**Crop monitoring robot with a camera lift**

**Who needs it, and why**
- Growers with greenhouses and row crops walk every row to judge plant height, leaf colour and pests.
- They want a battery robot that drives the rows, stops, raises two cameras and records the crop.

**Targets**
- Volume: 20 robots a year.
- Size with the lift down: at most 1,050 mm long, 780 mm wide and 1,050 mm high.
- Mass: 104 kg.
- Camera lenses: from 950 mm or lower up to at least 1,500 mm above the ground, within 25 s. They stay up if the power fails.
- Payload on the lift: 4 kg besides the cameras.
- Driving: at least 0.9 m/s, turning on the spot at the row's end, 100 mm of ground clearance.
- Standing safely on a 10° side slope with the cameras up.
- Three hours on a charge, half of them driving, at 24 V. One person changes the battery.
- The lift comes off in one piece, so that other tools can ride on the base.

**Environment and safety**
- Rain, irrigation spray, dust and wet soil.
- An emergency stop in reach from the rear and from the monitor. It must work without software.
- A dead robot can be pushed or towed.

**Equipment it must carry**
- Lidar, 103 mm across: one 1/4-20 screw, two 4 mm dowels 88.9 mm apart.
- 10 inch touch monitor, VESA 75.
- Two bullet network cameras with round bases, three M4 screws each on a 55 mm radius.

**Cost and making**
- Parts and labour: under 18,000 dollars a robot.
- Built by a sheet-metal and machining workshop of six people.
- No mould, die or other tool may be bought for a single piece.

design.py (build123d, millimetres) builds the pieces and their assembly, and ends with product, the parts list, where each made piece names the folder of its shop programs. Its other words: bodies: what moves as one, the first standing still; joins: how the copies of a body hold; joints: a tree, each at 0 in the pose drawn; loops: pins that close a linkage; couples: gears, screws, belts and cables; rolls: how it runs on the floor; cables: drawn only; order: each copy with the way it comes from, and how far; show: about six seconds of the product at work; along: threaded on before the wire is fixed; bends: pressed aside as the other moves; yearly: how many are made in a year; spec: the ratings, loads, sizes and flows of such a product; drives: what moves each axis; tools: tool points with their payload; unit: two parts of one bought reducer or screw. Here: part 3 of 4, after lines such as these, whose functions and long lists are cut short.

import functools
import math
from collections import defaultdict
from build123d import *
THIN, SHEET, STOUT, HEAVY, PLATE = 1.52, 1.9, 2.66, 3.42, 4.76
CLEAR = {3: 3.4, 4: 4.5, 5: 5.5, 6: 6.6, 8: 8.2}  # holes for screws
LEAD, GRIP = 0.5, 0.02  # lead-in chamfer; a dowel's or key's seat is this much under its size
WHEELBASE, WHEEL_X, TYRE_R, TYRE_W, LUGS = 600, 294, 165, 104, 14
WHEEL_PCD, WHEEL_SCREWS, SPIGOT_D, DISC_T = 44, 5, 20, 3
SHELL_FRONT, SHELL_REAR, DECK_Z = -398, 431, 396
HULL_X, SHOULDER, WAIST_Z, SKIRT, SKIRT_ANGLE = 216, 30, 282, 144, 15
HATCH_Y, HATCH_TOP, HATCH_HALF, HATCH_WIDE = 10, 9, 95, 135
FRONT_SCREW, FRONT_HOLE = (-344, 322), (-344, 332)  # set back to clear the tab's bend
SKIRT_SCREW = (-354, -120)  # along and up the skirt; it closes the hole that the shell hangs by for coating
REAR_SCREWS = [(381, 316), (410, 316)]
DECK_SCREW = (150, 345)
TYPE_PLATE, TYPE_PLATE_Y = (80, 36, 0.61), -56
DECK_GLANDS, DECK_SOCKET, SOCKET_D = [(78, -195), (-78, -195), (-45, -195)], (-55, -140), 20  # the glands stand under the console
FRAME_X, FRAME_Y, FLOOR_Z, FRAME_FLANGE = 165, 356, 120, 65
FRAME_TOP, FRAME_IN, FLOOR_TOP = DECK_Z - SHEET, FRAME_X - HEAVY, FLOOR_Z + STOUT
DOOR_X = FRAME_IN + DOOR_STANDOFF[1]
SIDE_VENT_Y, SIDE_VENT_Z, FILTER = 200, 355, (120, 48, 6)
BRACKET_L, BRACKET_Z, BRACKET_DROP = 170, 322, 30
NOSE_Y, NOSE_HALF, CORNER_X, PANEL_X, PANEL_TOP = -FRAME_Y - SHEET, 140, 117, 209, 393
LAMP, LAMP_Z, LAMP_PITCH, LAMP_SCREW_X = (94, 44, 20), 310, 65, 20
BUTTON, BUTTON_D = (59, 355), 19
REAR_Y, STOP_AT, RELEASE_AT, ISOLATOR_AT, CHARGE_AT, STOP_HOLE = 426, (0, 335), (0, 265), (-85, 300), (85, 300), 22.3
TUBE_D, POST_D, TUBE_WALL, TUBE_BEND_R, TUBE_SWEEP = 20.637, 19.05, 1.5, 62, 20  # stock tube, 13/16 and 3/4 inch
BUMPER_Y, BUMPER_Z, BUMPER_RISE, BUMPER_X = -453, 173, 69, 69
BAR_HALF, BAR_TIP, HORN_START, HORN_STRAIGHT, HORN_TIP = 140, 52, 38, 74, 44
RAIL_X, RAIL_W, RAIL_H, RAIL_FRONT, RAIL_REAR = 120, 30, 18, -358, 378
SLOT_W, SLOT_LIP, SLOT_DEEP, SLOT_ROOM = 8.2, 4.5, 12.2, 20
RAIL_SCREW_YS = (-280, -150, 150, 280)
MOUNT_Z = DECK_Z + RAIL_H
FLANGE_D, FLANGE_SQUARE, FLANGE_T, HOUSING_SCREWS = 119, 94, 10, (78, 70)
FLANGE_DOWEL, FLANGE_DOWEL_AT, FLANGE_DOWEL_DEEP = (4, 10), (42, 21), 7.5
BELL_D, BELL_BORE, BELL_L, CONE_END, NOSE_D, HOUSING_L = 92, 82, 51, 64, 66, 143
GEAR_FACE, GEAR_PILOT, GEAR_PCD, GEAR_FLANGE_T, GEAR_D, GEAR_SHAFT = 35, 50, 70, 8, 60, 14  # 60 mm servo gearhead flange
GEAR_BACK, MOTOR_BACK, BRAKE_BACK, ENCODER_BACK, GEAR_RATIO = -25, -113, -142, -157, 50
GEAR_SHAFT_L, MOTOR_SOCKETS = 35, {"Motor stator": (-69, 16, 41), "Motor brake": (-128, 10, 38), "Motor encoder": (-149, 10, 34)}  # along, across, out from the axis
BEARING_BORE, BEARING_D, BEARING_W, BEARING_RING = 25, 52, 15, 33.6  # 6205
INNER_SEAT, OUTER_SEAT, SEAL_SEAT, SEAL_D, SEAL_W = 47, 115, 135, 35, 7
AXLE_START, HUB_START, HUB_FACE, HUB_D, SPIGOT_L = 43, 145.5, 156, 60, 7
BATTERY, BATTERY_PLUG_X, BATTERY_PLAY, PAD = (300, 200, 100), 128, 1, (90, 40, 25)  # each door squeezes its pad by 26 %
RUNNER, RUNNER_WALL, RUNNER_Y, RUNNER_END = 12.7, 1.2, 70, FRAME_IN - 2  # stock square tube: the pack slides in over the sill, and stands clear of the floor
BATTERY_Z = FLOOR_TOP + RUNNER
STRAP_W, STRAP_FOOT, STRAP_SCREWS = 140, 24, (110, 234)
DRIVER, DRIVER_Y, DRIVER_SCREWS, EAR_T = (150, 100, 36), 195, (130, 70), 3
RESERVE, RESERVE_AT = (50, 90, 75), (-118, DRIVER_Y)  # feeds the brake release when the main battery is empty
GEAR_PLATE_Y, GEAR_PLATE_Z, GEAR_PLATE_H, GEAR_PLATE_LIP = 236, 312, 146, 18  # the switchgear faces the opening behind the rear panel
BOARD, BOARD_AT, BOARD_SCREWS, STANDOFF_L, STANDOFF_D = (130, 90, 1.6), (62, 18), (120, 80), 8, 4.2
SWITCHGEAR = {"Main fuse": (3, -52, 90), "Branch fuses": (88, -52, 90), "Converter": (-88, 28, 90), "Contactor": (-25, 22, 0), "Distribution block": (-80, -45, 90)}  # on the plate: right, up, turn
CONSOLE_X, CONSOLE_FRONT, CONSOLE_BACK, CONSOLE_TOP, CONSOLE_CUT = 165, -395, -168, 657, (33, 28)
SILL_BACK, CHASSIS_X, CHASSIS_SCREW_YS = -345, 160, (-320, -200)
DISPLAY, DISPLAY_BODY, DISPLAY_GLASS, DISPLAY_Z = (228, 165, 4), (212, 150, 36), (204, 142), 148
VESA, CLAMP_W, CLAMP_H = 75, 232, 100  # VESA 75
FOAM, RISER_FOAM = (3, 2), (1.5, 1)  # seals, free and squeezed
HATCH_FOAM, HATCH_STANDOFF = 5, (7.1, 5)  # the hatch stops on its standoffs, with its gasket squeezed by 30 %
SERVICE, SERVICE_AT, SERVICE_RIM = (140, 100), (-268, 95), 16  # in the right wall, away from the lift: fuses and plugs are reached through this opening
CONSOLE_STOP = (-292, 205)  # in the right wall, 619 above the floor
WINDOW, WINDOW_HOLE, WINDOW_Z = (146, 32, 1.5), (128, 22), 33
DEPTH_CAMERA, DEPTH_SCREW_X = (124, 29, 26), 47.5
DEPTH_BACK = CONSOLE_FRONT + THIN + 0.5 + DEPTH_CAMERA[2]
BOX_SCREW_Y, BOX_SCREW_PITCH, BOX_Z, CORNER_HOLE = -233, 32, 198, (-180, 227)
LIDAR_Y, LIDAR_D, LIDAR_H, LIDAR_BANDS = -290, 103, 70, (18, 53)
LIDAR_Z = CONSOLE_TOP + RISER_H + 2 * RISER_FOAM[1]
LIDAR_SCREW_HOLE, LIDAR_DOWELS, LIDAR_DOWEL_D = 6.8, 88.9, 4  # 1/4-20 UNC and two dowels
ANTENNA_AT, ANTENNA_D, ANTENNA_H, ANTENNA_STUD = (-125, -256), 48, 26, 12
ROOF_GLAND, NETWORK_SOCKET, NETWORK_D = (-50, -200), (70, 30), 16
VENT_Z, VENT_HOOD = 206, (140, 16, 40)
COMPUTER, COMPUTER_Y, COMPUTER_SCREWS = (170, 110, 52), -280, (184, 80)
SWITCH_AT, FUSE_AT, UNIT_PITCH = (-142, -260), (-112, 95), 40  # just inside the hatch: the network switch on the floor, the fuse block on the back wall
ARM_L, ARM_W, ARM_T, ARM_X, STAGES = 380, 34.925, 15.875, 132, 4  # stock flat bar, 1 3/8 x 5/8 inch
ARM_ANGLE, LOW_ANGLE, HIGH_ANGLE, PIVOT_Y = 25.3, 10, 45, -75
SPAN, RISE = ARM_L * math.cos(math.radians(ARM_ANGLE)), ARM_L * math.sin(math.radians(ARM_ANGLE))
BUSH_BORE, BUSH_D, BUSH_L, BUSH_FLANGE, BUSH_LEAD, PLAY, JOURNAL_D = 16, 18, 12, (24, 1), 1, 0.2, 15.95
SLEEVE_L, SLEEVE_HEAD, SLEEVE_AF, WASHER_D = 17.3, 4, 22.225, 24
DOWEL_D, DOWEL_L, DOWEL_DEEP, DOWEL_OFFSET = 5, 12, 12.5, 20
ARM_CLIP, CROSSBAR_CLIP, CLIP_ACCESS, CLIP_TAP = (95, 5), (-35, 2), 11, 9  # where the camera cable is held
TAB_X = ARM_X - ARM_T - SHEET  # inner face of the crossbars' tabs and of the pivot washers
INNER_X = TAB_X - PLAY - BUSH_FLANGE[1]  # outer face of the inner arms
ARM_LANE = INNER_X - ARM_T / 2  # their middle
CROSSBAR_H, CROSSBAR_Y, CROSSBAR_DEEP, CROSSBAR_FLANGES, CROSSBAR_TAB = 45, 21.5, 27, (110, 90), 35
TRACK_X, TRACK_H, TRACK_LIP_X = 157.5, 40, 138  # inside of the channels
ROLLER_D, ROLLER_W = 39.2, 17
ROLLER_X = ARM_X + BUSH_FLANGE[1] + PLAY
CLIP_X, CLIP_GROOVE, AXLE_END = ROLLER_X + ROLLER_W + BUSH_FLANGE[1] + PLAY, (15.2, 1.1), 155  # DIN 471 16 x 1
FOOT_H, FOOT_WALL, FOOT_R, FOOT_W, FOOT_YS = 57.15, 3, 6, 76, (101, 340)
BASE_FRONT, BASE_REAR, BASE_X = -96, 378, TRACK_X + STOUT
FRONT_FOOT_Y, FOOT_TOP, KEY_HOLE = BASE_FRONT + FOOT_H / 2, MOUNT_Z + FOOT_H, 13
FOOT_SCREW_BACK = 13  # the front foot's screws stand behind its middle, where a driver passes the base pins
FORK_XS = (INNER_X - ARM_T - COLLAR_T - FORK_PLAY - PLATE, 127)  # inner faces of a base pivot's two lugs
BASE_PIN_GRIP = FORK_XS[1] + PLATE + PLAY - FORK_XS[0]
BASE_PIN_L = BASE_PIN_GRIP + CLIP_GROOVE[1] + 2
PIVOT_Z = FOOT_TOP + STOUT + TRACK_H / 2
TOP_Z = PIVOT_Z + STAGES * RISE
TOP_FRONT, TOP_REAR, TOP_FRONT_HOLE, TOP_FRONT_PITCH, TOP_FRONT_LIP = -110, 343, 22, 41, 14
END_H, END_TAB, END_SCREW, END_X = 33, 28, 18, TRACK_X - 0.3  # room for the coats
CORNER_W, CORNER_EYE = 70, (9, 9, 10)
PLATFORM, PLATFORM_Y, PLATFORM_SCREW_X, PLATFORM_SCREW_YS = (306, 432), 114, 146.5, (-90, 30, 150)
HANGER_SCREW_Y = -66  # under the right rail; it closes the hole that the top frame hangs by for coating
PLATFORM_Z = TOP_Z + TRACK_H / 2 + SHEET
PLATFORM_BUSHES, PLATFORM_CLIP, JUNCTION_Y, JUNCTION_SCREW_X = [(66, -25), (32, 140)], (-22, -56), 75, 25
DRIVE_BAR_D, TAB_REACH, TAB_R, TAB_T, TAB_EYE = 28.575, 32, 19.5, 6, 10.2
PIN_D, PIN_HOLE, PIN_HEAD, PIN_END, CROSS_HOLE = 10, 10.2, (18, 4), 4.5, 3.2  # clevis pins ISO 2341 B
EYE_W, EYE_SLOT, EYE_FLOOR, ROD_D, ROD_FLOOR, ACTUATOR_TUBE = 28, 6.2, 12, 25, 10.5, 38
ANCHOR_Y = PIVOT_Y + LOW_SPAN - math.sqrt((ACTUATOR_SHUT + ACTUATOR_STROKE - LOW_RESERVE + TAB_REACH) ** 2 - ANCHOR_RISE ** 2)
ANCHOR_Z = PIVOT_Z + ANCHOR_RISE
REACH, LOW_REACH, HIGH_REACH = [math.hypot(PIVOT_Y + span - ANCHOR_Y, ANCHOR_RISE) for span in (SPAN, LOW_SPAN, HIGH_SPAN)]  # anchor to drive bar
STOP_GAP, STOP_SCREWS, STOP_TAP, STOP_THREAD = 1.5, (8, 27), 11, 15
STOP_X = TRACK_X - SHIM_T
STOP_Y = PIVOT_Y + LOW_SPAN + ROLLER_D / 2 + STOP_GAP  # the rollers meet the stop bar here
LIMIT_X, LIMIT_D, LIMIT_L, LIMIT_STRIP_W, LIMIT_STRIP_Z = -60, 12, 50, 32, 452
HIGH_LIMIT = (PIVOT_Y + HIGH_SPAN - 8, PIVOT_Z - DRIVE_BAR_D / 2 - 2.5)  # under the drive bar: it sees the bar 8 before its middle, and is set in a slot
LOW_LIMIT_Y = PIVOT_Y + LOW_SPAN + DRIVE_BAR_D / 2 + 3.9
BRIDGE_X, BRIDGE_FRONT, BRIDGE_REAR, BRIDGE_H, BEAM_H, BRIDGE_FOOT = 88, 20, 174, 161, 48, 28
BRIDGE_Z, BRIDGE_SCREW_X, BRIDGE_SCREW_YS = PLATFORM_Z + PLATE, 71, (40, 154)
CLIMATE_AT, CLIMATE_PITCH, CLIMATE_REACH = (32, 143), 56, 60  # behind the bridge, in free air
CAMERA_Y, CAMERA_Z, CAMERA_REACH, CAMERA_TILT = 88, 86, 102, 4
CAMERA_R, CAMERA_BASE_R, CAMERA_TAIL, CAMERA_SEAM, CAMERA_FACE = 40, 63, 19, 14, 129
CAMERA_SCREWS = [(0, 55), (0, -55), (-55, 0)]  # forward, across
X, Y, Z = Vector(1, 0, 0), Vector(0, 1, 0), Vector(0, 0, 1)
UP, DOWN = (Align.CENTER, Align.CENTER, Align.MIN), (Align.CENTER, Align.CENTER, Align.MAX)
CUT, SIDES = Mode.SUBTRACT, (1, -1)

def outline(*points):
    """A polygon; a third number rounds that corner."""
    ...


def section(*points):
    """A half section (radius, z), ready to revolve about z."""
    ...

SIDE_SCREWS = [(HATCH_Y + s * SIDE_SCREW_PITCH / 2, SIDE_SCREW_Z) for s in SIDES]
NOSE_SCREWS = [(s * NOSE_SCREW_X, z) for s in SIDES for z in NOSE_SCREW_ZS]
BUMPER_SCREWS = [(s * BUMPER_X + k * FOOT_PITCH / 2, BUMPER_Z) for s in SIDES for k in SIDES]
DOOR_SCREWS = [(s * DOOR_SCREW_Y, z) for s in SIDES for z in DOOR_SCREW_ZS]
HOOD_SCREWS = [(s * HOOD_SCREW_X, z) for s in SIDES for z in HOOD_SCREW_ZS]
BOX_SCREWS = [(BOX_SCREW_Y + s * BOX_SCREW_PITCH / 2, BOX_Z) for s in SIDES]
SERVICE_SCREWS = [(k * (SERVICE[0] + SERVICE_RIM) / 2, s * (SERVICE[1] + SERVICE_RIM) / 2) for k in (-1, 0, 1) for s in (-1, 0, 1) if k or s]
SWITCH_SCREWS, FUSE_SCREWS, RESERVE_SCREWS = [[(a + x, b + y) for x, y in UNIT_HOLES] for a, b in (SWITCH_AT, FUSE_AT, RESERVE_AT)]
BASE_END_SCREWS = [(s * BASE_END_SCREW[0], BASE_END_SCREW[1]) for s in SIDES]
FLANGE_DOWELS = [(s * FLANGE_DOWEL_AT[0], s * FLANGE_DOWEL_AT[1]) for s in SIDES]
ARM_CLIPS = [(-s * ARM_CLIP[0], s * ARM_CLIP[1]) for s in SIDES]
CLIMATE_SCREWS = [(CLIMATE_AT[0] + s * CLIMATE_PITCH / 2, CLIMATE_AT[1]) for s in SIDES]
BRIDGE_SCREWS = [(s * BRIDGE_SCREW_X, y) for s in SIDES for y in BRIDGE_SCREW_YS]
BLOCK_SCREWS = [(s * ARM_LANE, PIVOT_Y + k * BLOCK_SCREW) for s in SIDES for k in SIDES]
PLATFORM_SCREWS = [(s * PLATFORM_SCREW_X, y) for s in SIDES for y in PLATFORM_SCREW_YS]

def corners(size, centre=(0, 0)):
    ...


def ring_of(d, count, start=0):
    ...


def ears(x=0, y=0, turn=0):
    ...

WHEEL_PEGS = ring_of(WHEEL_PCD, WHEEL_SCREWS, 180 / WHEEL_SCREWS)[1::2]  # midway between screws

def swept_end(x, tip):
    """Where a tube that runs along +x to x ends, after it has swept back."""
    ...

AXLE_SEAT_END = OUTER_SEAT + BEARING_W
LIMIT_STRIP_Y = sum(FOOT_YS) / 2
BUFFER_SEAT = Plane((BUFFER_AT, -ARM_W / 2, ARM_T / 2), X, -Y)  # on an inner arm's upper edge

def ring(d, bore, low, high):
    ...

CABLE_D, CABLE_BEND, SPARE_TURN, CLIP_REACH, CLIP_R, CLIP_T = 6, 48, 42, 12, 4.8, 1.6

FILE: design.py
def make_climate_sensor():
    """A stack of sun shields on a wall bracket; its back lies on z = 0."""
    with BuildPart() as sensor:
        with BuildSketch():
            RectangleRounded(CLIMATE_PITCH + 12, 24, 3)
            with GridLocations(CLIMATE_PITCH, 0, 2, 1):
                Circle(CLEAR[4] / 2, mode=CUT)
        extrude(amount=EAR_T)
        Box(14, 12, CLIMATE_REACH, align=UP)
        with Locations(*[Plane((0, 8 - 9 * i, CLIMATE_REACH), z_dir=Y) for i in range(7)]):
            Cone(21, 17, 5)
        with Locations(Plane((0, -18, CLIMATE_REACH), z_dir=Y)):
            Cylinder(12, 54)
    return sensor.part


# ---------------------------------------------------------------- bought: bullet camera; x forward, z out from the bridge
BASE_T, NECK_Z, NECK_R, TONGUE = 28, 56, 50, (30, 20)


def make_camera_base():
    with BuildPart() as base:
        revolve(section((0, 2), (CAMERA_BASE_R, 2), (CAMERA_BASE_R, BASE_T, 3), (15.1, BASE_T), (15.1, 22), (21, 22), (21, 14), (0, 14)), Axis.Z)
        with Locations(*[(x, y, 8) for x, y in CAMERA_SCREWS]):
            Hole(CLEAR[4] / 2)
            Cylinder(3.8, BASE_T, align=UP, mode=CUT)
        with Locations(Plane((CAMERA_BASE_R, 0, 10), z_dir=X)):
            Hole(6.5, 12)  # the lead comes out here
    return base.part


def make_camera_gasket():
    with BuildPart() as gasket:
        add(ring(2 * CAMERA_BASE_R + 4, 60, 0, 2))
        with Locations(*CAMERA_SCREWS):
            Hole(CLEAR[4] / 2)
    return gasket.part


def make_camera_arm():
    with BuildPart() as arm:
        revolve(section((0, 14.1), (20.9, 14.1), (20.9, 21.9), (15, 21.9), (15, BASE_T + 0.1), (NECK_R, BASE_T + 0.1), (NECK_R, NECK_Z, 8), (0, NECK_Z)), Axis.Z)
        with BuildSketch(Plane.XZ):
            with Locations((0, (CAMERA_REACH + NECK_Z - 10) / 2)):
                SlotCenterToCenter(CAMERA_REACH - NECK_Z + 10, TONGUE[0], rotation=90)
            with Locations((0, CAMERA_REACH)):
                Circle(4.05, mode=CUT)
        extrude(amount=TONGUE[1] / 2, both=True)
        with Locations(*[Plane((0, s * NECK_R, BASE_T + 9), z_dir=Y * s) for s in SIDES]):
            Hole(2, 8)  # the swivel's clamp screws lie in here
    return arm.part


def camera_round(*points):
    """A half section (radius, distance ahead of the knuckle), ready to revolve about x."""
    return outline(*[(p[1], p[0], *p[2:]) for p in points])


def tongue_room():
    r = TONGUE[0] / 2 + 0.02
    return Plane.XZ * outline((r, r, r - 0.01), (-60, r), (-60, -60), (r, -60))


def make_camera_tail():
    """About the knuckle's pin, which lies on y."""
    r = CAMERA_R - 1
    with BuildPart() as tail:
        revolve(camera_round((0, 3 - CAMERA_TAIL), (r, 3 - CAMERA_TAIL), (r, CAMERA_SEAM), (30, CAMERA_SEAM), (30, 24), (33, 24), (33, 30), (0, 30)), Axis.X)
        extrude(tongue_room(), TONGUE[1] / 2 + 0.1, both=True, mode=CUT)
        Cylinder(4, TONGUE[1] + 2, rotation=(90, 0, 0))
    return tail.part


def make_camera_back():
    with BuildPart() as back:
        revolve(camera_round((0, -CAMERA_TAIL), (CAMERA_R + 1, -CAMERA_TAIL, 2), (CAMERA_R + 1, 3 - CAMERA_TAIL), (0, 3 - CAMERA_TAIL)), Axis.X)
        extrude(tongue_room(), TONGUE[1] / 2 + 0.1, both=True, mode=CUT)
    return back.part


def make_camera_barrel():
    with BuildPart() as barrel:
        revolve(camera_round((0, 30.1), (33.1, 30.1), (33.1, 23.9), (30.1, 23.9), (30.1, 17), (36, 17), (36, CAMERA_SEAM + 0.5), (CAMERA_R, CAMERA_SEAM + 0.5), (CAMERA_R, CAMERA_FACE, 1), (CAMERA_R - 2.5, CAMERA_FACE), (CAMERA_R - 2.5, CAMERA_FACE - 14), (0, CAMERA_FACE - 14)), Axis.X)
    return barrel.part


def make_camera_bezel():
    r, face = CAMERA_R - 2.5, CAMERA_FACE
    with BuildPart() as bezel:
        revolve(camera_round((0, face - 14), (r, face - 14), (r, face + 1, 1), (r - 4, face + 1), (r - 5, face - 1), (29, face - 1), (28, face - 3), (25, face - 3), (25, face - 9), (0, face - 9)), Axis.X)
        with Locations(Plane((face, 22, -22), z_dir=X)):
            Hole(1.6, 3)  # light cell
    return bezel.part


def make_camera_lens():
    with BuildPart() as lens:
        revolve(camera_round((0, CAMERA_FACE - 9), (25, CAMERA_FACE - 9), (25, CAMERA_FACE - 5), (12, CAMERA_FACE - 3, 30), (0, CAMERA_FACE - 3)), Axis.X)
    return lens.part


def camera_hood(inner, outer, start):
    """Part of a tube over the barrel, up = +y, cut away below and drawn out to a peak in front."""
    with BuildPart() as hood:
        with BuildSketch(Plane.YZ.offset(start)):
            Circle(outer)
            Circle(inner, mode=CUT)
        extrude(amount=CAMERA_FACE + 40 - start)
        side = outline((0, -4), (CAMERA_FACE - 22, -4, 20), (CAMERA_FACE + 20, 16, 25), (CAMERA_FACE + 30, 50), (0, 50))
        extrude(side, outer + 1, both=True, mode=Mode.INTERSECT)
    return hood.part


def make_camera_shield():
    return camera_hood(CAMERA_R, CAMERA_R + 4, CAMERA_SEAM + 8)


def make_camera_ridge():
    """The strip along the shield's top."""
    with BuildPart() as ridge:
        with BuildSketch(Plane.YZ.offset(CAMERA_SEAM + 30)):
            with Locations((CAMERA_R + 3, 0)):
                RectangleRounded(10, 20, 2)
            Circle(CAMERA_R + 4, mode=CUT)
        extrude(amount=CAMERA_FACE - CAMERA_SEAM - 25)
    return ridge.part


def make_camera_liner():
    return camera_hood(CAMERA_R - 1, CAMERA_R, CAMERA_FACE + 0.2)


# ================================================================ where every copy sits, and the order in which it gets there
PLACES, BODIES, JOINS, JOINTS, LOOPS = defaultdict(list), defaultdict(list, frame=[]), [], [], []
MAIN, GROUPS, SCREWS = [], {}, {}  # the steps on the robot itself, those of its sub-assemblies, and the screws in use
CLIPS = {}  # the camera cable's clips: body and place
BLACK_ZINC = "#26272a zinc"  # with a black passivate
# Every screw goes in with medium thread locker, which also keeps stainless from galling; the joins don't list it


def at(origin, z=Z, x=None):
    z = Vector(z)
    return Location(Plane(Vector(origin), x_dir=x if x is not None else (X if abs(z.X) < 0.5 else Y), z_dir=z))


def fit(piece, place=Location(), body="frame"):
    PLACES[piece].append(place)
    BODIES[body].append(f"{piece}-{len(PLACES[piece])}")
    return BODIES[body][-1]


def put(steps, names, way=Z, travel=300):
    if names[0] == "@":
        MAIN.append({"group": names[1:], "steps": GROUPS[names[1:]]})
    steps.append({"put": [names] if isinstance(names, str) else list(names), "from": list(Vector(way)), "travel": travel})


def lead(steps, names, *moves):
    """Brings a piece in along several straight moves, listed from its place outward."""
    steps.append({"put": [names] if isinstance(names, str) else list(names), "path": [list(Vector(m)) for m in moves]})


def group(name, first):
    """Opens a sub-assembly that is built aside."""
    GROUPS[name] = [{"put": [first] if isinstance(first, str) else list(first)}]
    return GROUPS[name]


def join(how, piece, *others):
    JOINS.extend([piece, other, how] for other in others)


def screws(steps, size, points, way, body="frame", finish="stainless steel"):
    """Screws whose heads bear at the points and look toward way. size: ("Button" or "Cap", diameter, length)."""
    kind, d, length = size
    name = f"{'Black ' + kind.lower() if finish == BLACK_ZINC else kind} screw M{d}x{length}"
    SCREWS[name] = {"bought": f"{'ISO7380' if kind == 'Button' else 'ISO4762'} M{d}x{length}", "finish": finish}
    put(steps, [fit(name, at(p, way), body) for p in points], way, length + 2)


def press_nuts(steps, d, sheet, points, way, body="frame"):
    names = [fit(f"Press nut M{d}", at(p, way), body) for p in points]
    join("press", sheet, *names)
    put(steps, names, way, 4)


def hinge(name, on, moves, point, axis=X, **more):
    JOINTS.append({"name": name, "type": "hinge", "on": on, "moves": moves, "at": list(Vector(point)), "axis": list(Vector(axis)), **more})


def panel_fitting(steps, parts, nut, point, way, sheet=SHEET):
    """A switch or socket through one hole, with its nut behind the panel."""
    put(steps, [fit(piece, at(point, way)) for piece in parts], way, 70)
    put(steps, fit(nut, at(Vector(point) - way * sheet, -way)), -way, 60)


def screwed_clip(steps, name, place, size, body):
    CLIPS[name], way = (body, place), place.z_axis.direction
    put(steps, fit("Cable clip" if size[1] == 4 else "Pivot cable clip", place, body), way, 10)
    screws(steps, size, [place.position + way * CLIP_T], way, body, BLACK_ZINC)


def stud_clip(steps, name, place, sheet, t, body):
    """The stud is pressed in flush from the sheet's far side."""
    CLIPS[name], way = (body, place), place.z_axis.direction
    put(steps, stud := fit("Press stud", place * Pos(0, 0, -t), body), -way, 15)
    join("press", sheet, stud)
    put(steps, fit("Cable clip", place, body), way, 12)
    put(steps, fit("Lock nut M4", place * Pos(0, 0, CLIP_T), body), way, 12)


HANDS = {1: "left", -1: "right"}
WHEELS = {f"{end} {hand} wheel": (s, y) for end, y in (("front", -WHEELBASE / 2), ("rear", WHEELBASE / 2)) for s, hand in HANDS.items()}


GEAR_PLATE = at((0, GEAR_PLATE_Y, GEAR_PLATE_Z), Y, -X)


def on_plate(points, z):
    return [(GEAR_PLATE * Pos(a, b, z)).position for a, b in points]


def place_frame():
    pan = fit("Frame pan")
    own = group("frame pan", pan)
    press_nuts(own, 6, pan, [(x, STOUT - FRAME_Y, z) for x, z in BUMPER_SCREWS], Y)
    press_nuts(own, 5, pan, [(x, STOUT - FRAME_Y, z) for x, z in NOSE_SCREWS], Y)
    own = group("switchgear plate", plate := fit("Switchgear plate", GEAR_PLATE))
    press_nuts(own, 4, plate, on_plate([p for place in SWITCHGEAR.values() for p in ears(*place)], -THIN), -Y)
    put(own, posts := [fit("Board standoff", at(p, Y)) for p in on_plate(corners(BOARD_SCREWS, BOARD_AT), -THIN)], -Y, 12)
    join("press", plate, *posts)
    steps = GROUPS["frame weldment"] = []
    put(steps, "@frame pan")
    put(steps, runners := [fit("Battery runner", Pos(0, s * RUNNER_Y, FLOOR_TOP + RUNNER / 2)) for s in SIDES], Z, 20)
    join("weld", pan, *runners)
    for s in SIDES:
        turn = Rot(0, 0, 90 - 90 * s)
        side, bracket = fit("Frame side", turn), fit("Shell bracket", Pos(s * FRAME_X, HATCH_Y, BRACKET_Z) * turn)
        join("weld", side, pan, bracket, plate)  # MIG: all along the pan's edge, so that the floor is tight; stitched elsewhere
        own = group(f"{HANDS[s]} frame side", side)
        press_nuts(own, 6, side, [(s * FRAME_IN, y, z) for k in SIDES for y, z in corners(HOUSING_SCREWS, (k * WHEELBASE / 2, TYRE_R))], -X * s)
        put(own, posts := [fit("Door standoff", at((s * FRAME_IN, y, z), X * s)) for y, z in DOOR_SCREWS], -X * s, 10)
        join("press", side, *posts)
        press_nuts(own, 5, side, [(s * DECK_SCREW[0], k * DECK_SCREW[1], FRAME_TOP - HEAVY) for k in SIDES], -Z)
        press_nuts(own, 4, side, [(s * RAIL_X, y, FRAME_TOP - HEAVY) for y in RAIL_SCREW_YS], -Z)
        put(steps, f"@{HANDS[s]} frame side", X * s, 100)
        press_nuts(group(f"{HANDS[s]} shell bracket", bracket), 5, bracket, [(s * (HULL_X - 2 * SHEET), y, z) for y, z in SIDE_SCREWS], -X * s)
        put(steps, f"@{HANDS[s]} shell bracket", X * s, 30)
        if s > 0:
            put(steps, "@switchgear plate", -X, 330)
    put(steps, shroud := fit("Switch shroud"), Y, 30)
    join("weld", shroud, pan)
    put(MAIN, "@frame weldment")


def place_drive(wheel, s, y):
    out, rotor = X * s, wheel + " rotor"
    unit = at((s * FRAME_X, y, TYRE_R), out, -Y)
    point = lambda a, b, u: (unit * Pos(a, b, u)).position
    housing, axle = fit("Axle housing", unit), fit("Wheel axle", unit, wheel)
    case = unit * Rot(0, 0, 90 + 90 * s)  # its sockets point up
    gearmotor = [fit(p, case) for p in ("Gearhead", *MOTOR_SOCKETS)] + [fit("Motor rotor", unit, rotor), fit("Gearhead output", unit, wheel)]
    put(group(wheel + " gearmotor", gearmotor), key := fit("Shaft key", unit, wheel), -Y, 20)
    join("press", key, gearmotor[-1])
    steps = group(wheel + " drive", housing)
    put(steps, dowels := [fit("Housing dowel", unit * Pos(a, b, FLANGE_DOWEL_DEEP - 1 - FLANGE_DOWEL[1])) for a, b in FLANGE_DOWELS], -out, 12)
    join("press", housing, *dowels)
    for seat in (INNER_SEAT, OUTER_SEAT):
        rings = fit("Bearing outer ring", unit * Pos(0, 0, seat)), fit("Bearing inner ring", unit * Pos(0, 0, seat), wheel)
        join("press", rings[1], axle)
        put(steps, rings, out, HOUSING_L - seat + 5)
        if seat == INNER_SEAT:
            between = unit * Pos(0, 0, seat + BEARING_W)
            put(steps, [fit("Bearing spacer", between, wheel), fit("Housing spacer", between)], out, 100)
    put(steps, clip := fit("Bore circlip", unit * Pos(0, 0, AXLE_SEAT_END + 0.05)), out, 20)
    join("snap", clip, housing)
    put(steps, seal := fit("Shaft seal", unit * Pos(0, 0, SEAL_SEAT + SEAL_W) * Rot(180, 0, 0)), out, 20)
    join("press", seal, housing)
    own = group(wheel + " axle", axle)
    put(own, pegs := [fit("Wheel peg", unit * Pos(a, b, HUB_START + LEAD), wheel) for a, b in WHEEL_PEGS], out, 12)
    put(own, sleeve := fit("Wear sleeve", unit, wheel), -out, 105)
    join("press", axle, *pegs, sleeve)  # with sealant under the sleeve
    put(steps, f"@{wheel} axle", out, 110)
    put(steps, clip := fit("Axle circlip", unit * Pos(0, 0, INNER_SEAT - 1.25), wheel), -out, 55)
    join("snap", clip, axle)
    put(steps, f"@{wheel} gearmotor", -out, 75)
    screws(steps, ("Cap", 5, 16), [point(a, b, GEAR_FACE - GEAR_FLANGE_T) for a, b in ring_of(GEAR_PCD, 4, 45)], -out)
    put(MAIN, f"@{wheel} drive", out, 170)
    screws(MAIN, ("Cap", 6, 20), [point(a, b, FLANGE_T) for a, b in corners(HOUSING_SCREWS)], out)
    hinge(wheel, "frame", wheel, (s * WHEEL_X, y, TYRE_R))
    hinge(rotor, "frame", rotor, point(0, 0, (MOTOR_BACK + GEAR_BACK) / 2))


def place_wheel(wheel, s, y):
    out, middle = X * s, (s * WHEEL_X, y, TYRE_R)
    unit = at((s * FRAME_X, y, TYRE_R), out, -Y)
    put(MAIN, [fit("Rim", at(middle, out, -Y), wheel), fit("Tyre", at(middle, X, -Y), wheel)], out, 120)
    put(MAIN, fit("Wheel cap", unit * Pos(0, 0, HUB_FACE + DISC_T), wheel), out, 40)
    screws(MAIN, ("Button", 6, 16), [(unit * Pos(a, b, HUB_FACE + DISC_T + HEAVY)).position for a, b in ring_of(WHEEL_PCD, WHEEL_SCREWS)], out, wheel, BLACK_ZINC)


def place_electrics():
    for s in SIDES:
        lead(MAIN, fit("Motor driver", Pos(0, s * DRIVER_Y, FLOOR_TOP) * Rot(0, 0, 90 - 90 * s)), Z * (RUNNER + 5), -Y * s * DRIVER_Y, X * 300)  # through a battery door, as in service
        screws(MAIN, ("Button", 4, 10), [(x, y, FLOOR_Z) for x, y in corners(DRIVER_SCREWS, (0, s * DRIVER_Y))], -Z)
    lead(MAIN, fit("Reserve battery", Pos(*RESERVE_AT, FLOOR_TOP)), Z * (RUNNER + 5), -Y * DRIVER_Y, -X * 250)  # through the right door
    screws(MAIN, ("Button", 4, 10), [(x, y, FLOOR_Z) for x, y in RESERVE_SCREWS], -Z)
    strap = fit("Battery strap", Pos(0, 0, FLOOR_TOP))
    press_nuts(group("battery strap", strap), 4, strap, [(x, y, FLOOR_TOP + SHEET) for x, y in corners(STRAP_SCREWS)], Z)
    put(MAIN, "@battery strap")
    screws(MAIN, ("Button", 4, 8), [(x, y, FLOOR_Z) for x, y in corners(STRAP_SCREWS)], -Z)
    board = GEAR_PLATE * Pos(*BOARD_AT, STANDOFF_L - THIN)
    put(MAIN, fit("Main board", board), Y, 220)
    screws(MAIN, ("Button", 3, 6), on_plate(corners(BOARD_SCREWS, BOARD_AT), STANDOFF_L - THIN + BOARD[2]), Y)
    for piece, (a, b, turn) in SWITCHGEAR.items():
        put(MAIN, fit(piece, GEAR_PLATE * Pos(a, b) * Rot(0, 0, turn)), Y, 220)
        screws(MAIN, ("Cap", 4, 8), on_plate(ears(a, b, turn), EAR_T), Y)
    put(MAIN, fit("Battery", Pos(0, 0, BATTERY_Z)), X, 380)
    for copy, s in enumerate(SIDES, 1):
        inside = at((s * DOOR_X, 0, 0), X * s, Y * s)
        steps = group(f"{HANDS[s]} door", door := fit("Battery door", inside))
        put(steps, foam := [fit("Door gasket", inside), fit("Battery pad", at((s * DOOR_X, 0, BATTERY_Z + BATTERY[2] / 2), -X * s))], -X * s, 10)
        join("glue", door, *foam)
        put(MAIN, f"@{HANDS[s]} door", X * s, 80)
        screws(MAIN, ("Button", 5, 8), [(s * (DOOR_X + STOUT), y, z) for y, z in DOOR_SCREWS], X * s)
        put(MAIN, mats := [fit("Vent filter", at((s * FRAME_X, k * SIDE_VENT_Y, SIDE_VENT_Z), X * s)) for k in SIDES], X * s, 20)
        join("glue", f"Frame side-{copy}", *mats)


def place_covers():
    shell = fit("Shell")
    steps = group("shell", shell)
    for point in DECK_GLANDS:
        panel_fitting(steps, ["Cable gland"], "Gland nut", (*point, DECK_Z), Z)
    panel_fitting(steps, ["Deck socket"], "Socket nut", (*DECK_SOCKET, DECK_Z), Z)
    put(steps, plate := fit("Type plate", at((HULL_X - SHOULDER / 2, TYPE_PLATE_Y, DECK_Z - SHOULDER / 2), X + Z, Y)), X + Z, 10)
    join("glue", plate, shell)
    lean = math.radians(SKIRT_ANGLE)
    for s in SIDES:
        up, out = Vector(s * math.sin(lean), 0, math.cos(lean)), Vector(s * math.cos(lean), 0, -math.sin(lean))
        point = Vector(s * HULL_X, SKIRT_SCREW[0], WAIST_Z) + up * SKIRT_SCREW[1]
        screws(steps, ("Button", 4, 8), [point], out)
        put(steps, fit("Lock nut M4", at(point - out * SHEET, -out, up)), -out, 10)
    put(MAIN, "@shell")
    screws(MAIN, ("Button", 5, 8), [(x, y, DECK_Z) for x, y in corners((2 * DECK_SCREW[0], 2 * DECK_SCREW[1]))], Z)

    front = NOSE_Y
    steps = group("nose", fit("Nose panel", at((0, -FRAME_Y, 0), -Y)))
    lamp = at((0, front, LAMP_Z), -Y)
    put(steps, [fit("Lamp housing", lamp), *[fit("Lamp lens", lamp * Pos(s * LAMP_PITCH / 2, 0, LAMP[2] - 3)) for s in SIDES]], -Y, 20)
    screws(steps, ("Button", 4, 8), [(s * LAMP_SCREW_X, -FRAME_Y, LAMP_Z) for s in SIDES], Y)
    panel_fitting(steps, ["Start button"], "Button nut", (BUTTON[0], front, BUTTON[1]), -Y)
    put(MAIN, "@nose", -Y, 100)
    for s, piece in zip(SIDES, ("Left corner panel", "Right corner panel")):
        panel = fit(piece, Pos(0, front, 0))
        press_nuts(group(piece.lower(), panel), 5, panel, [(s * (HULL_X - 2 * SHEET), *FRONT_SCREW)], -X * s)
        put(MAIN, "@" + piece.lower(), -Y, 80)
    screws(MAIN, ("Button", 5, 10), [(x, front - SHEET, z) for x, z in NOSE_SCREWS], -Y)

    rear = fit("Rear panel", Pos(0, REAR_Y, 0))
    steps = group("rear panel", rear)
    for s in SIDES:
        press_nuts(steps, 5, rear, [(s * (HULL_X - 2 * SHEET), y, z) for y, z in REAR_SCREWS], -X * s)
    for parts, nut, (x, z) in ((["Stop button", "Stop button head"], "Switch nut", STOP_AT), (["Release switch"], "Switch nut", RELEASE_AT),
                               (["Isolator", "Isolator knob"], "Switch nut", ISOLATOR_AT), (["Charge socket"], "Socket nut", CHARGE_AT)):
        panel_fitting(steps, parts, nut, (x, REAR_Y, z), Y)
    put(MAIN, "@rear panel", Y, 100)
    for s in SIDES:
        screws(MAIN, ("Button", 5, 8), [(s * HULL_X, y, z) for y, z in (FRONT_SCREW, *SIDE_SCREWS, *REAR_SCREWS)], X * s)
    put(MAIN, trim := fit("Edge trim"), -Y, 50)
    join("clamp", trim, shell)


def place_bumper():
    bar = fit("Bumper bar", Pos(0, BUMPER_Y, BUMPER_Z))
    steps, plugs = group("bumper", bar), []
    for s in SIDES:
        foot_of_post = Vector(s * BUMPER_X, BUMPER_Y, BUMPER_Z)
        horn_place = at((s * HORN_START, BUMPER_Y, BUMPER_Z + BUMPER_RISE), Z * s, X * s)
        stay, post = fit("Bumper stay", at(foot_of_post, X, Y)), fit("Bumper post", at(foot_of_post, X, Z))
        horn, foot = fit("Bumper horn", horn_place), fit("Bumper foot", at((s * BUMPER_X, NOSE_Y, BUMPER_Z), -Y))
        join("weld", post, bar, horn)  # TIG
        join("weld", stay, bar, foot)
        for name, way in ((stay, Y), (foot, Y), (post, Z), (horn, Z)):
            put(steps, name, way, 30)
        away = Vector(s * math.cos(math.radians(TUBE_SWEEP)), math.sin(math.radians(TUBE_SWEEP)))
        tip = swept_end(BAR_HALF, BAR_TIP)[1]
        plugs += [(bar, Vector(s * tip.X, BUMPER_Y + tip.Y, BUMPER_Z), away), (horn, (horn_place * Pos(swept_end(HORN_STRAIGHT, HORN_TIP)[1])).position, away), (horn, horn_place.position, -X * s)]
    for tube, point, way in plugs:
        put(steps, plug := fit("Tube plug", at(point, way, Z)), way, 15)
        join("press", plug, tube)
    put(MAIN, "@bumper", -Y, 60)
    screws(MAIN, ("Cap", 6, 16), [(x, NOSE_Y - PLATE, z) for x, z in BUMPER_SCREWS], -Y)


def place_rails():
    for s in SIDES:
        put(MAIN, fit("Deck rail", Pos(s * RAIL_X, RAIL_FRONT, DECK_Z)), Z, 30)
    for y in (*CHASSIS_SCREW_YS, FRONT_FOOT_Y + FOOT_SCREW_BACK, *FOOT_YS):
        put(MAIN, [fit("Slot nut", at((s * RAIL_X, y, MOUNT_Z - SLOT_LIP), Z, Y)) for s in SIDES], Y, RAIL_REAR - y + 20)
    screws(MAIN, ("Cap", 4, 14), [(s * RAIL_X, y, MOUNT_Z - SLOT_DEEP) for s in SIDES for y in RAIL_SCREW_YS], Z)


NETWORK_POINT = Vector(NETWORK_SOCKET[0], CONSOLE_BACK + SHEET, MOUNT_Z + NETWORK_SOCKET[1])


def place_console():
    deck, back = Pos(0, 0, MOUNT_Z), CONSOLE_BACK + SHEET
    chassis = fit("Console chassis", deck)
    steps = group("console chassis", chassis)
    put(steps, hood := fit("Vent hood", Pos(0, back, MOUNT_Z + VENT_Z)), Y, 20)
    join("weld", hood, chassis)  # TIG
    computer_screws = corners(COMPUTER_SCREWS, (0, COMPUTER_Y))
    press_nuts(steps, 4, chassis, [(x, y, MOUNT_Z) for x, y in computer_screws], -Z)
    panel_fitting(steps, ["Network socket"], "Network nut", NETWORK_POINT, Y)
    put(steps, fit("Fuse block", at((FUSE_AT[0], CONSOLE_BACK, MOUNT_Z + FUSE_AT[1]), -Y)), -Y, 200)
    screws(steps, ("Button", 4, 8), [(x, back, MOUNT_Z + z) for x, z in FUSE_SCREWS], Y)
    put(steps, fit("Computer", Pos(0, COMPUTER_Y, MOUNT_Z + SHEET)), Z, 260)
    screws(steps, ("Cap", 4, 8), [(x, y, MOUNT_Z + SHEET + EAR_T) for x, y in computer_screws], Z)
    put(steps, fit("Network switch", Pos(*SWITCH_AT, MOUNT_Z + SHEET)), Z, 260)
    screws(steps, ("Button", 4, 8), [(x, y, MOUNT_Z) for x, y in SWITCH_SCREWS], -Z)
    put(MAIN, "@console chassis", Z, 50)
    screws(MAIN, ("Cap", 6, 12), [(s * RAIL_X, y, MOUNT_Z + SHEET) for s in SIDES for y in CHASSIS_SCREW_YS], Z)

    wrap, roof, sill = fit("Console wrap", deck), fit("Console roof", Pos(0, 0, CONSOLE_TOP - THIN)), fit("Console sill", deck)
    steps = group("console hood", wrap)
    join("weld", wrap, roof, sill)  # TIG, ground flush
    put(steps, sill, -Z, 70)
    put(steps, roof, Z, 20)
    press_nuts(steps, 4, wrap, [(x, CONSOLE_BACK - THIN, MOUNT_Z + z) for x, z in HOOD_SCREWS], -Y)
    opening = Vector(-CONSOLE_X, SERVICE_AT[0], MOUNT_Z + SERVICE_AT[1])
    put(steps, posts := [fit("Hatch standoff", at(opening + Vector(THIN, y, z), -X)) for y, z in SERVICE_SCREWS], X, 7)
    join("press", wrap, *posts)
    lead(steps, fit("Depth camera", at((0, DEPTH_BACK, MOUNT_Z + WINDOW_Z), -Y)), Z * 50, Y * 250)
    screws(steps, ("Button", 4, 8), [(s * DEPTH_SCREW_X, DEPTH_BACK + THIN, MOUNT_Z + WINDOW_Z) for s in SIDES], Y)
    put(steps, window := fit("Camera window", at((0, CONSOLE_FRONT, MOUNT_Z + WINDOW_Z), -Y)), -Y, 10)
    join("glue", window, wrap)
    put(steps, seal := fit("Roof seal", Pos(0, CONSOLE_BACK, CONSOLE_TOP - THIN)), -Z, 20)
    join("glue", seal, roof)
    screen = at((0, CONSOLE_FRONT - FOAM[1], MOUNT_Z + DISPLAY_Z), -Y)
    put(steps, monitor := [fit(piece, screen) for piece in ("Display seal", "Display", "Display glass", "Display gasket")], -Y, 50)
    join("glue", *monitor[:3])  # the monitor comes with its glass bonded in and its gasket stuck on
    join("glue", monitor[3], monitor[1])
    clamp = at(screen.position + Y * DISPLAY_BODY[2], Y)
    put(steps, fit("Display clamp", clamp), Y, 250)
    screws(steps, ("Button", 4, 8), [(clamp * Pos(a, b, SHEET)).position for a, b in corners((VESA, VESA))], Y)
    for s, piece in zip(SIDES, ("Lidar interface", "Mobile router")):
        lead(steps, fit(piece, at((s * (CONSOLE_X - THIN), BOX_SCREW_Y, MOUNT_Z + BOX_Z), -X * s)), -X * s * 50, Y * 130)
        screws(steps, ("Button", 3, 6), [(s * CONSOLE_X, y, MOUNT_Z + z) for y, z in BOX_SCREWS], X * s)
    panel_fitting(steps, ["Stop button", "Stop button head"], "Switch nut", (-CONSOLE_X, CONSOLE_STOP[0], MOUNT_Z + CONSOLE_STOP[1]), -X, THIN)
    panel_fitting(steps, ["Cable gland"], "Gland nut", (*ROOF_GLAND, CONSOLE_TOP), Z, THIN)
    put(steps, fit("Antenna", Pos(*ANTENNA_AT, CONSOLE_TOP)), Z, 20)
    lead(steps, fit("Thin nut M12", at((*ANTENNA_AT, CONSOLE_TOP - THIN), -Z)), -Z * 14, X * 60, Y * 120)
    own = group("lidar riser", riser := fit("Lidar riser", Pos(0, LIDAR_Y, CONSOLE_TOP + RISER_FOAM[1])))
    put(own, dowels := [fit("Lidar dowel", Pos(s * LIDAR_DOWELS / 2, LIDAR_Y, CONSOLE_TOP - 2)) for s in SIDES], Z, 35)
    join("press", riser, *dowels)
    for z, way in ((CONSOLE_TOP + RISER_FOAM[1], -Z), (LIDAR_Z - RISER_FOAM[1], Z)):
        put(own, fit("Riser gasket", at((0, LIDAR_Y, z), way)), way, 10)
    put(steps, "@lidar riser", Z, 20)
    lidar = Pos(0, LIDAR_Y, LIDAR_Z)
    put(steps, [fit("Lidar base", lidar), fit("Lidar window", lidar), fit("Lidar cap", lidar), fit("Lidar rotor", lidar, "lidar rotor")], Z, 20)
    put(steps, fit("Lidar screw", at((0, LIDAR_Y, CONSOLE_TOP - THIN), -Z)), -Z, 35)
    hinge("lidar", "frame", "lidar rotor", lidar.position + Z * LIDAR_BANDS[0], Z)
    put(MAIN, "@console hood", Z, 250)
    screws(MAIN, ("Button", 4, 8), [(x, back, MOUNT_Z + z) for x, z in HOOD_SCREWS], Y)
    lid = opening - X * (HATCH_STANDOFF[1] - THIN)
    own = group("console hatch", hatch := fit("Console hatch", at(lid, -X)))
    put(own, gasket := fit("Hatch gasket", at(lid, X)), X, 10)
    join("glue", hatch, gasket)
    put(MAIN, "@console hatch", -X, 40)
    screws(MAIN, ("Button", 4, 8), [lid + Vector(-THIN, y, z) for y, z in SERVICE_SCREWS], -X)


def place_lift_base():
    front = fit("Front foot", Pos(0, FRONT_FOOT_Y, MOUNT_Z + FOOT_H / 2))
    steps = group("lift base", front)
    anchor = fit("Actuator anchor", at((-TAB_T / 2, ANCHOR_Y, ANCHOR_Z), X))
    lugs = [fit("Pivot lug", at((s * (x + PLATE / 2) - PLATE / 2, PIVOT_Y, PIVOT_Z), X)) for s in SIDES for x in FORK_XS]
    rails = [fit("Base rail", Pos(0, 0, PIVOT_Z) * Rot(0, 90 - 90 * s, 0)) for s in SIDES]
    plates = [fit("Base corner", at((s * (BASE_X - CORNER_W / 2), BASE_FRONT + (1 + s) * STOUT / 2, PIVOT_Z), -Y * s, X * s)) for s in SIDES]
    feet = [fit("Lift foot", Pos(0, y, MOUNT_Z)) for y in FOOT_YS]
    strip = fit("Switch strip", Pos(LIMIT_X, LIMIT_STRIP_Y, LIMIT_STRIP_Z))
    join("weld", front, anchor, *lugs, *rails)  # MIG, in a jig
    for rail, plate in zip(rails, plates):
        join("weld", rail, plate, *feet)
    join("weld", strip, *feet)
    for names, way in ((anchor, -Z), (lugs, Z), (rails, Z), (plates, -Y), (feet, -Z), (strip, Z)):
        put(steps, names, way, 80)
    put(steps, fit("Limit switch", Pos(LIMIT_X, *HIGH_LIMIT)), Z, 60)
    put(steps, fit("Sensor nut", Pos(LIMIT_X, HIGH_LIMIT[0], LIMIT_STRIP_Z + STOUT)), Z, 40)
    put(steps, fit("Sensor nut", at((LIMIT_X, HIGH_LIMIT[0], LIMIT_STRIP_Z), -Z)), -Z, 40)
    put(MAIN, "@lift base", Z, 50)
    screws(MAIN, ("Cap", 6, 12), [(s * RAIL_X, FRONT_FOOT_Y + FOOT_SCREW_BACK, MOUNT_Z + FOOT_WALL) for s in SIDES] + [(s * RAIL_X, y, MOUNT_Z + SHEET) for s in SIDES for y in FOOT_YS], Z)


def pin(level, rear):
    """A pivot on the robot's middle plane; half levels are the arms' crossings."""
    return Vector(0, PIVOT_Y + SPAN * rear, PIVOT_Z + RISE * level)


RISING = Vector(0, math.cos(math.radians(ARM_ANGLE)), math.sin(math.radians(ARM_ANGLE)))  # along the inner arms, rearward
LEANING = Vector(0, -RISING.Y, RISING.Z)  # along the outer arms, forward
ANCHOR = Vector(0, ANCHOR_Y, ANCHOR_Z)
ALONG_ROD = (pin(0, 1) - ANCHOR).normalized()
ROD_PIN = pin(0, 1) - ALONG_ROD * TAB_REACH


def outer(stage):
    return f"outer arms {stage}"


def inner(stage, s):
    return f"{HANDS[s]} inner arm {stage}"


def bush_in(steps, host, point, way, body):
    put(steps, name := fit("Flanged bush", at(point, way), body), way, 20)
    join("press", name, host)


def collar_in(steps, arm, point, way, body):
    put(steps, name := fit("Thrust collar", at(point, way), body), way, 10)
    join("press", name, arm)


def pivot(steps, point, s, body):
    """Sleeve from within, screw from without: both are fast to the outer arm."""
    inward = 1 if point.Y < PIVOT_Y + SPAN / 4 else -1
    lead(steps, fit("Pivot sleeve", at(point + X * s * TAB_X, -X * s), body), -X * s * 40, -LEANING * inward * 150 if abs(point.Y - PIVOT_Y - SPAN / 2) > 1 else Y * 20, Y * 500)
    screws(steps, ("Cap", 8, 30), [point + X * s * ARM_X], X * s, body)

def crossbar(steps, point, outward, body, way, travel, clip=None):
    place = at(point, X.cross(outward), X)
    name = fit("Crossbar", place, body)
    if clip:
        stud_clip(group(clip, name), clip, place * Pos(*CROSSBAR_CLIP, CROSSBAR_H / 2 - SHEET) * Rot(180, 0, 0), name, SHEET, body)
    put(steps, "@" + clip if clip else name, way, travel)


def roller(steps, name, point, s, shaft, body):
    wheel = fit("Track roller", at(point + X * s * ROLLER_X, X * s), name)
    bush_in(group(name, wheel), wheel, point + X * s * (ROLLER_X + ROLLER_W), X * s, name)
    put(steps, "@" + name, X * s, 30)
    put(steps, clip := fit("Roller circlip", at(point + X * s * (CLIP_X + 0.05), X * s), body), X * s, 10)
    join("snap", clip, shaft)
    put(steps, pad := fit("Side pad", at(point + X * s * AXLE_END, X * s), body), X * s, 12)
    join("press", pad, shaft)
    hinge(name, body, name, point + X * s * (ROLLER_X + ROLLER_W / 2))


def place_top_axle(scissor):
    point, body = pin(STAGES, 1), "top axle"
    axle = fit("Top axle", at(point, X), body)
    steps = group("top inner arms", axle)
    hinge("top axle pivot", inner(STAGES, 1), body, point + X * ARM_LANE)
    LOOPS.append({"between": [inner(STAGES, -1), body], "at": list(point - X * ARM_LANE), "axis": [1, 0, 0]})
    for s in SIDES:
        put(steps, "@" + inner(STAGES, s), X * s, 70)
        put(steps, fit("Axle spacer", at(point + X * s * TAB_X, X * s), body), X * s, 50)
        roller(steps, f"{HANDS[s]} top roller", point, s, axle, body)
    put(scissor, "@top inner arms", RISING, 440)


def place_scissor():
    bar, tab = fit("Drive bar", at(pin(0, 1), X), "slider"), fit("Drive tab", at(pin(0, 1) - X * TAB_T / 2, X, ALONG_ROD), "slider")
    steps = group("scissor", bar)
    put(steps, tab, X, 170)
    join("weld", bar, tab)
    hinge("actuator pivot", "frame", "actuator", ANCHOR)
    JOINTS.append({"name": "lift", "type": "slide", "on": "actuator", "moves": "slider", "at": list(ROD_PIN), "axis": list(-ALONG_ROD), "range": [REACH - LOW_REACH, REACH - HIGH_REACH]})
    LOOPS.extend({"between": ["frame", f"{HANDS[s]} base roller"], "type": "slot", "along": [0, 1, 0], "at": list(pin(0, 1) + X * s * (ROLLER_X + ROLLER_W / 2)), "axis": [1, 0, 0]} for s in SIDES)
    hinge("slider pivot", "slider", outer(1), pin(0, 1))
    for stage in range(1, STAGES + 1):
        body, middle = outer(stage), pin(stage - 0.5, 0.5)
        dowels = [pin(stage - 1, 1) + LEANING * DOWEL_OFFSET] * (stage > 1) + [pin(stage, 0) - LEANING * DOWEL_OFFSET] * (stage < STAGES)
        if stage > 1:
            hinge(f"rear pivot {stage - 1}", inner(stage - 1, 1), body, pin(stage - 1, 1) + X * ARM_LANE)
            crossbar(steps, pin(stage - 1, 1), -LEANING, body, -LEANING, 70, f"rear crossbar {stage - 1}" if stage % 2 == 0 else None)
        for s in SIDES:
            arm, name = fit("Drive arm" if stage == 1 else "Outer arm", at(middle + X * s * ARM_X, -X * s, LEANING), body), f"{HANDS[s]} outer arm {stage}"
            own = group(name, arm)
            put(own, pins := [fit("Crossbar dowel", at(point + X * s * TAB_X, X * s), body) for point in dowels], -X * s, 15)
            join("press", arm, *pins)
            seats = [middle] + [pin(stage, 0)] * (stage == STAGES)  # pivots without a crossbar's tab
            put(own, washers := [fit("Pivot washer", at(point + X * s * TAB_X, X * s), body) for point in seats], -X * s, 10)
            join("glue", arm, *washers)  # retaining compound, on a pin in the pilot's seat: it keeps them in place until they are clamped
            if stage == 1:
                bush_in(own, arm, pin(0, 1) + X * s * ARM_X, X * s, body)
                collar_in(own, arm, pin(0, 1) + X * s * (ARM_X - ARM_T), -X * s, body)
            put(steps, "@" + name, X * s, 50)
            if stage == 1:
                roller(steps, f"{HANDS[s]} base roller", pin(0, 1), s, bar, "slider")
            else:
                pivot(steps, pin(stage - 1, 1), s, body)
            if s > 0 and stage < STAGES:
                crossbar(steps, pin(stage, 0), LEANING, body, -X, 30, f"front crossbar {stage}" if stage % 2 == 0 else None)
        for s in SIDES:
            link, place = inner(stage, s), at(middle + X * (s * ARM_LANE + ARM_T / 2), -X, RISING)
            arm = fit("Inner arm", place, link)
            own = group(link, arm)
            hinge(link + " crossing", body, link, middle + X * s * ARM_LANE)
            for k in (-1, 0, 1):
                bush_in(own, arm, middle + X * s * INNER_X + RISING * (k * ARM_L / 2), X * s, link)
            if stage in (1, STAGES):
                collar_in(own, arm, (pin(0, 0) if stage == 1 else pin(STAGES, 1)) + X * s * (INNER_X - ARM_T), -X * s, link)
            if s > 0 and stage % 2:
                for end, (x, y), turn in zip(("front", "rear"), ARM_CLIPS, (0, 180)):
                    screwed_clip(own, f"{link} {end}", place * Pos(x, y, ARM_T) * Rot(0, 0, turn), ("Button", 4, 8), link)
            if stage < STAGES:
                seat = place * Location(BUFFER_SEAT)
                put(own, fit("Rest buffer", seat, link), seat.z_axis.direction, 15)
                put(steps, "@" + link, RISING, 440)
        if stage == STAGES:
            place_top_axle(steps)
        for s in reversed(SIDES):
            link = inner(stage, s)
            pivot(steps, middle, s, body)
            if stage > 1:
                pivot(steps, pin(stage - 1, 0), s, outer(stage - 1))
            if s < 0 and stage % 2 == 0:  # on the sleeve's head; the key reaches it through the other side's empty pivot
                screwed_clip(steps, f"crossing {stage}", at(middle - X * (TAB_X - SLEEVE_L - SLEEVE_HEAD), X, LEANING), ("Button", 8, 10), body)
            side = X * s * ARM_LANE
            if stage == 1:
                LOOPS.append({"between": ["frame", link], "at": list(pin(0, 0) + side), "axis": [1, 0, 0]})
                continue
            LOOPS.append({"between": [outer(stage - 1), link], "at": list(pin(stage - 1, 0) + side), "axis": [1, 0, 0]})
            if s < 0:
                LOOPS.append({"between": [inner(stage - 1, s), body], "at": list(pin(stage - 1, 1) + side), "axis": [1, 0, 0]})
    put(MAIN, "@scissor", Y, 500)
    for s in SIDES:
        lead(MAIN, fit("Pin spacer", at(pin(0, 0) + X * s * FORK_XS[1], -X * s)), Z * 40, X * s * 60)  # on a dummy pin, which the base pin pushes out
        head = pin(0, 0) + X * s * FORK_XS[0]
        lead(MAIN, base_pin := fit("Base pin", at(head, X * s)), -X * s * (BASE_PIN_L + 2), Y * 100 + Z * 80, Y * 500)
        lead(MAIN, clip := fit("Roller circlip", at(head + X * s * (BASE_PIN_GRIP + 0.05), X * s)), X * s * 3.5, Z * 40, X * s * 60)
        join("snap", clip, base_pin)


def place_actuator():
    case, rod = [at(point, X.cross(ALONG_ROD), X) for point in (ANCHOR, ROD_PIN)]
    lead(MAIN, [fit("Actuator housing", case, "actuator"), fit("Actuator motor", case, "actuator"), fit("Actuator rod", rod, "slider")], X.cross(ALONG_ROD) * 46, Y * 520)
    for point, wide, length, washers, body in ((ANCHOR, EYE_W, 40, 2, "frame"), (ROD_PIN, ROD_D, 35, 1, "slider")):  # the pins float in their holes
        head = point + X * (wide / 2 + PLAY)
        put(MAIN, clevis := fit(f"Clevis pin 10x{length}", at(head, X), body), X, length + 2)
        for i in range(washers):
            put(MAIN, fit("Washer M10", at(head - X * (wide + 2 * PLAY + 2 * i), -X), body), -X, 13 - 2 * i)
        put(MAIN, clip := fit("R-clip", at(head - X * (length - PIN_END), X, -Z), body), Z, 28)
        join("snap", clip, clevis)
    steps = group("stop bar", fit("Stop bar", Pos(0, STOP_Y, PIVOT_Z)))
    put(steps, fit("Limit switch", at((LIMIT_X, LOW_LIMIT_Y, PIVOT_Z), -Y)), Y, 45)
    put(steps, fit("Sensor nut", at((LIMIT_X, STOP_Y + ARM_W, PIVOT_Z), Y)), Y, 20)
    end = Pos(0, STOP_Y, PIVOT_Z + ARM_T / 2)
    put(steps, fit("Base end", end), Z, 20)
    screws(steps, ("Button", 4, 8), [(end * Pos(x, y, THIN)).position for x, y in BASE_END_SCREWS], Z, finish=BLACK_ZINC)
    put(MAIN, "@stop bar", Y, 80)
    for s in SIDES:
        put(MAIN, fit("Stop shim", at((s * STOP_X, STOP_Y, PIVOT_Z), X * s)), Y, 80)
        screws(MAIN, ("Button", 6, 12), [(s * BASE_X, STOP_Y + y, PIVOT_Z) for y in STOP_SCREWS], X * s, finish=BLACK_ZINC)


def place_platform():
    top, front, rear = "platform", pin(STAGES, 0), pin(STAGES, 1)
    hinge("platform pivot", outer(STAGES), top, front)
    face = fit("Top front", Pos(0, TOP_FRONT, TOP_Z), top)
    steps = group("top frame", face)
    rails = [fit("Top rail", Pos(0, 0, TOP_Z) * Rot(0, 90 - 90 * s, 0), top) for s in SIDES]
    join("weld", face, *rails)
    put(steps, rails, Y, 30)
    for s, rail in zip(SIDES, rails):
        press_nuts(steps, 4, rail, [(x, y, PLATFORM_Z - SHEET) for x, y in PLATFORM_SCREWS if x * s > 0], -Z, top)
    hanger = Vector(-PLATFORM_SCREW_X, HANGER_SCREW_Y, TOP_Z - TRACK_H / 2)
    press_nuts(steps, 4, rails[1], [hanger], Z, top)
    screws(steps, ("Button", 4, 8), [hanger - Z * SHEET], -Z, top, BLACK_ZINC)
    put(steps, plate := fit("Platform", Pos(0, 0, PLATFORM_Z), top), Z, 20)
    screws(steps, ("Button", 4, 10), [(x, y, BRIDGE_Z) for x, y in PLATFORM_SCREWS], Z, top, BLACK_ZINC)
    press_nuts(steps, 5, plate, [(x, y, PLATFORM_Z) for x, y in BRIDGE_SCREWS], -Z, top)
    put(steps, bushes := [fit("Snap bush", Pos(x, y, BRIDGE_Z), top) for x, y in PLATFORM_BUSHES], Z, 12)
    join("snap", plate, *bushes)
    stud_clip(steps, "platform", at((*PLATFORM_CLIP, PLATFORM_Z), -Z), plate, PLATE, top)
    put(steps, fit("Camera splitter", at((0, JUNCTION_Y, PLATFORM_Z), -Z), top), -Z, 50)
    screws(steps, ("Button", 4, 10), [(s * JUNCTION_SCREW_X, JUNCTION_Y, BRIDGE_Z) for s in SIDES], Z, top, BLACK_ZINC)
    for s in SIDES:
        block = fit("Pivot block", at(front + X * (s * ARM_LANE - ARM_T / 2), X), top)
        bush_in(group(f"{HANDS[s]} pivot block", block), block, front + X * s * INNER_X, X * s, top)
        put(steps, f"@{HANDS[s]} pivot block", -Z, 50)
    screws(steps, ("Button", 5, 12), [(x, y, BRIDGE_Z) for x, y in BLOCK_SCREWS], Z, top, BLACK_ZINC)
    put(MAIN, "@top frame", -Y, 480)
    for s in SIDES:
        pivot(MAIN, front, s, outer(STAGES))
        LOOPS.append({"between": [top, f"{HANDS[s]} top roller"], "type": "slot", "along": [0, 1, 0], "at": list(rear + X * s * (ROLLER_X + ROLLER_W / 2)), "axis": [1, 0, 0]})
    steps = group("frame end", end := fit("Frame end", Pos(0, TOP_REAR, TOP_Z) * Rot(0, 0, 180), top))
    for s in SIDES:
        press_nuts(steps, 5, end, [(s * (END_X - SHEET), TOP_REAR - END_SCREW, TOP_Z)], -X * s, top)
    put(MAIN, "@frame end", Y, 50)
    for s in SIDES:
        screws(MAIN, ("Button", 5, 6), [(s * (TRACK_X + SHEET), TOP_REAR - END_SCREW, TOP_Z)], X * s, top, BLACK_ZINC)


def place_cameras():
    top, deck = "platform", Pos(0, 0, BRIDGE_Z)
    middle = (BRIDGE_FRONT + BRIDGE_REAR) / 2
    beam, lid = fit("Bridge beam", deck * Pos(0, middle, BRIDGE_H - BEAM_H), top), fit("Bridge lid", deck * Pos(0, middle, BRIDGE_H - THIN), top)
    steps = group("bridge", beam)
    press_nuts(steps, 4, beam, [(x, BRIDGE_REAR - THIN, BRIDGE_Z + z) for x, z in CLIMATE_SCREWS], -Y, top)
    put(steps, lid, Z, 20)
    join("weld", beam, lid)
    for s in SIDES:
        leg = fit(f"{HANDS[s].title()} bridge leg", deck, top)
        seats = [(s * (BRIDGE_X - STOUT), CAMERA_Y - forward, BRIDGE_Z + CAMERA_Z + across) for forward, across in CAMERA_SCREWS]
        press_nuts(group(f"{HANDS[s]} bridge leg", leg), 4, leg, seats, -X * s, top)
        put(steps, f"@{HANDS[s]} bridge leg", X * s, 40)
        join("weld", leg, beam, lid)
    put(MAIN, "@bridge", Z, 30)
    put(MAIN, fit("Network plug", at(NETWORK_POINT, Y, -X)), Y, 10)
    screws(MAIN, ("Button", 5, 12), [(x, y, BRIDGE_Z + STOUT) for x, y in BRIDGE_SCREWS], Z, top, BLACK_ZINC)
    put(MAIN, fit("Climate sensor", at((CLIMATE_AT[0], BRIDGE_REAR, BRIDGE_Z + CLIMATE_AT[1]), Y, -X), top), Y, 30)
    screws(MAIN, ("Cap", 4, 8), [(x, BRIDGE_REAR + EAR_T, BRIDGE_Z + z) for x, z in CLIMATE_SCREWS], Y, top)
    ahead = Vector(0, -math.cos(math.radians(CAMERA_TILT)), -math.sin(math.radians(CAMERA_TILT)))
    for s in SIDES:
        name, out, centre = f"{HANDS[s]} camera", X * s, Vector(s * BRIDGE_X, CAMERA_Y, BRIDGE_Z + CAMERA_Z)
        base, knuckle = at(centre, out, -Y), centre + out * CAMERA_REACH
        parts = [fit("Camera base", base, top), fit("Camera gasket", base, top), fit("Camera arm", at(centre, out, ahead), name + " arm")]
        parts += [fit(piece, at(knuckle, out, ahead), name + " tail") for piece in ("Camera tail", "Camera back")]
        parts += [fit(piece, at(knuckle, -X, ahead), name) for piece in ("Camera barrel", "Camera bezel", "Camera lens", "Camera shield", "Camera liner", "Camera ridge")]
        put(MAIN, parts, out, 30)
        for a, b in ((3, 4), (6, 7), (8, 9), (8, 10)):  # the camera comes whole: its maker bonds or screws on back, lens, liner, ridge and shield
            join("glue", parts[a], parts[b])
        join("clamp", parts[8], parts[5])
        screws(MAIN, ("Cap", 4, 14), [(base * Pos(a, b, 8)).position for a, b in CAMERA_SCREWS], out, top)
        # Each of the three settings is held by a clamp screw within the bracket, which isn't drawn
        hinge(name + " swivel", top, name + " arm", centre + out * BASE_T, holds_by=[parts[0], parts[2]], after={name + " pan": 90})
        hinge(name + " pan", name + " arm", name + " tail", knuckle, ahead.cross(out), range=[0, 90], holds_by=[parts[2], parts[3]])
        hinge(name + " roll", name + " tail", name, knuckle + ahead * CAMERA_SEAM, ahead, holds_by=[parts[3], parts[5]])


place_frame()
for wheel_name, wheel_place in WHEELS.items():
    place_drive(wheel_name, *wheel_place)
place_electrics()
place_covers()
place_bumper()
place_rails()
place_console()
place_lift_base()
place_scissor()
place_actuator()
place_platform()
place_cameras()
for wheel_name, wheel_place in WHEELS.items():
    place_wheel(wheel_name, *wheel_place)


CABLES = []


def cable(d, colour, *route):
    """Runs straight from point to point and rounds each corner. A body's name in the route: that body carries the legs that follow."""
    points, carriers, body = [], [], "frame"
    for item in route:
        if isinstance(item, str):
            body = item
        else:
            points.append(Vector(item))
            carriers.append(body)
    ways = [(b - a).normalized() for a, b in zip(points, points[1:])]
    backs = [0, *[3.4 * d * math.tan(math.radians(a.get_angle(b) / 2)) for a, b in zip(ways, ways[1:])], 0]
    through = []
    for i, way in enumerate(ways):
        start, end = points[i] + way * backs[i], points[i + 1] - way * backs[i + 1]
        through += [[carriers[i + 1], list(p), list(way)] for p in (start, end) if not through or (p - Vector(through[-1][1])).length > 0.1]
    CABLES.append({"d": d, "finish": f"{colour} plastic", "through": through})


def level(point, z):
    return Vector(Vector(point).X, Vector(point).Y, z)


def hop(d, colour, start, z, end):
    """Up from one terminal, across at z, and down on the other."""
    cable(d, colour, start, level(start, z), level(end, z), end)
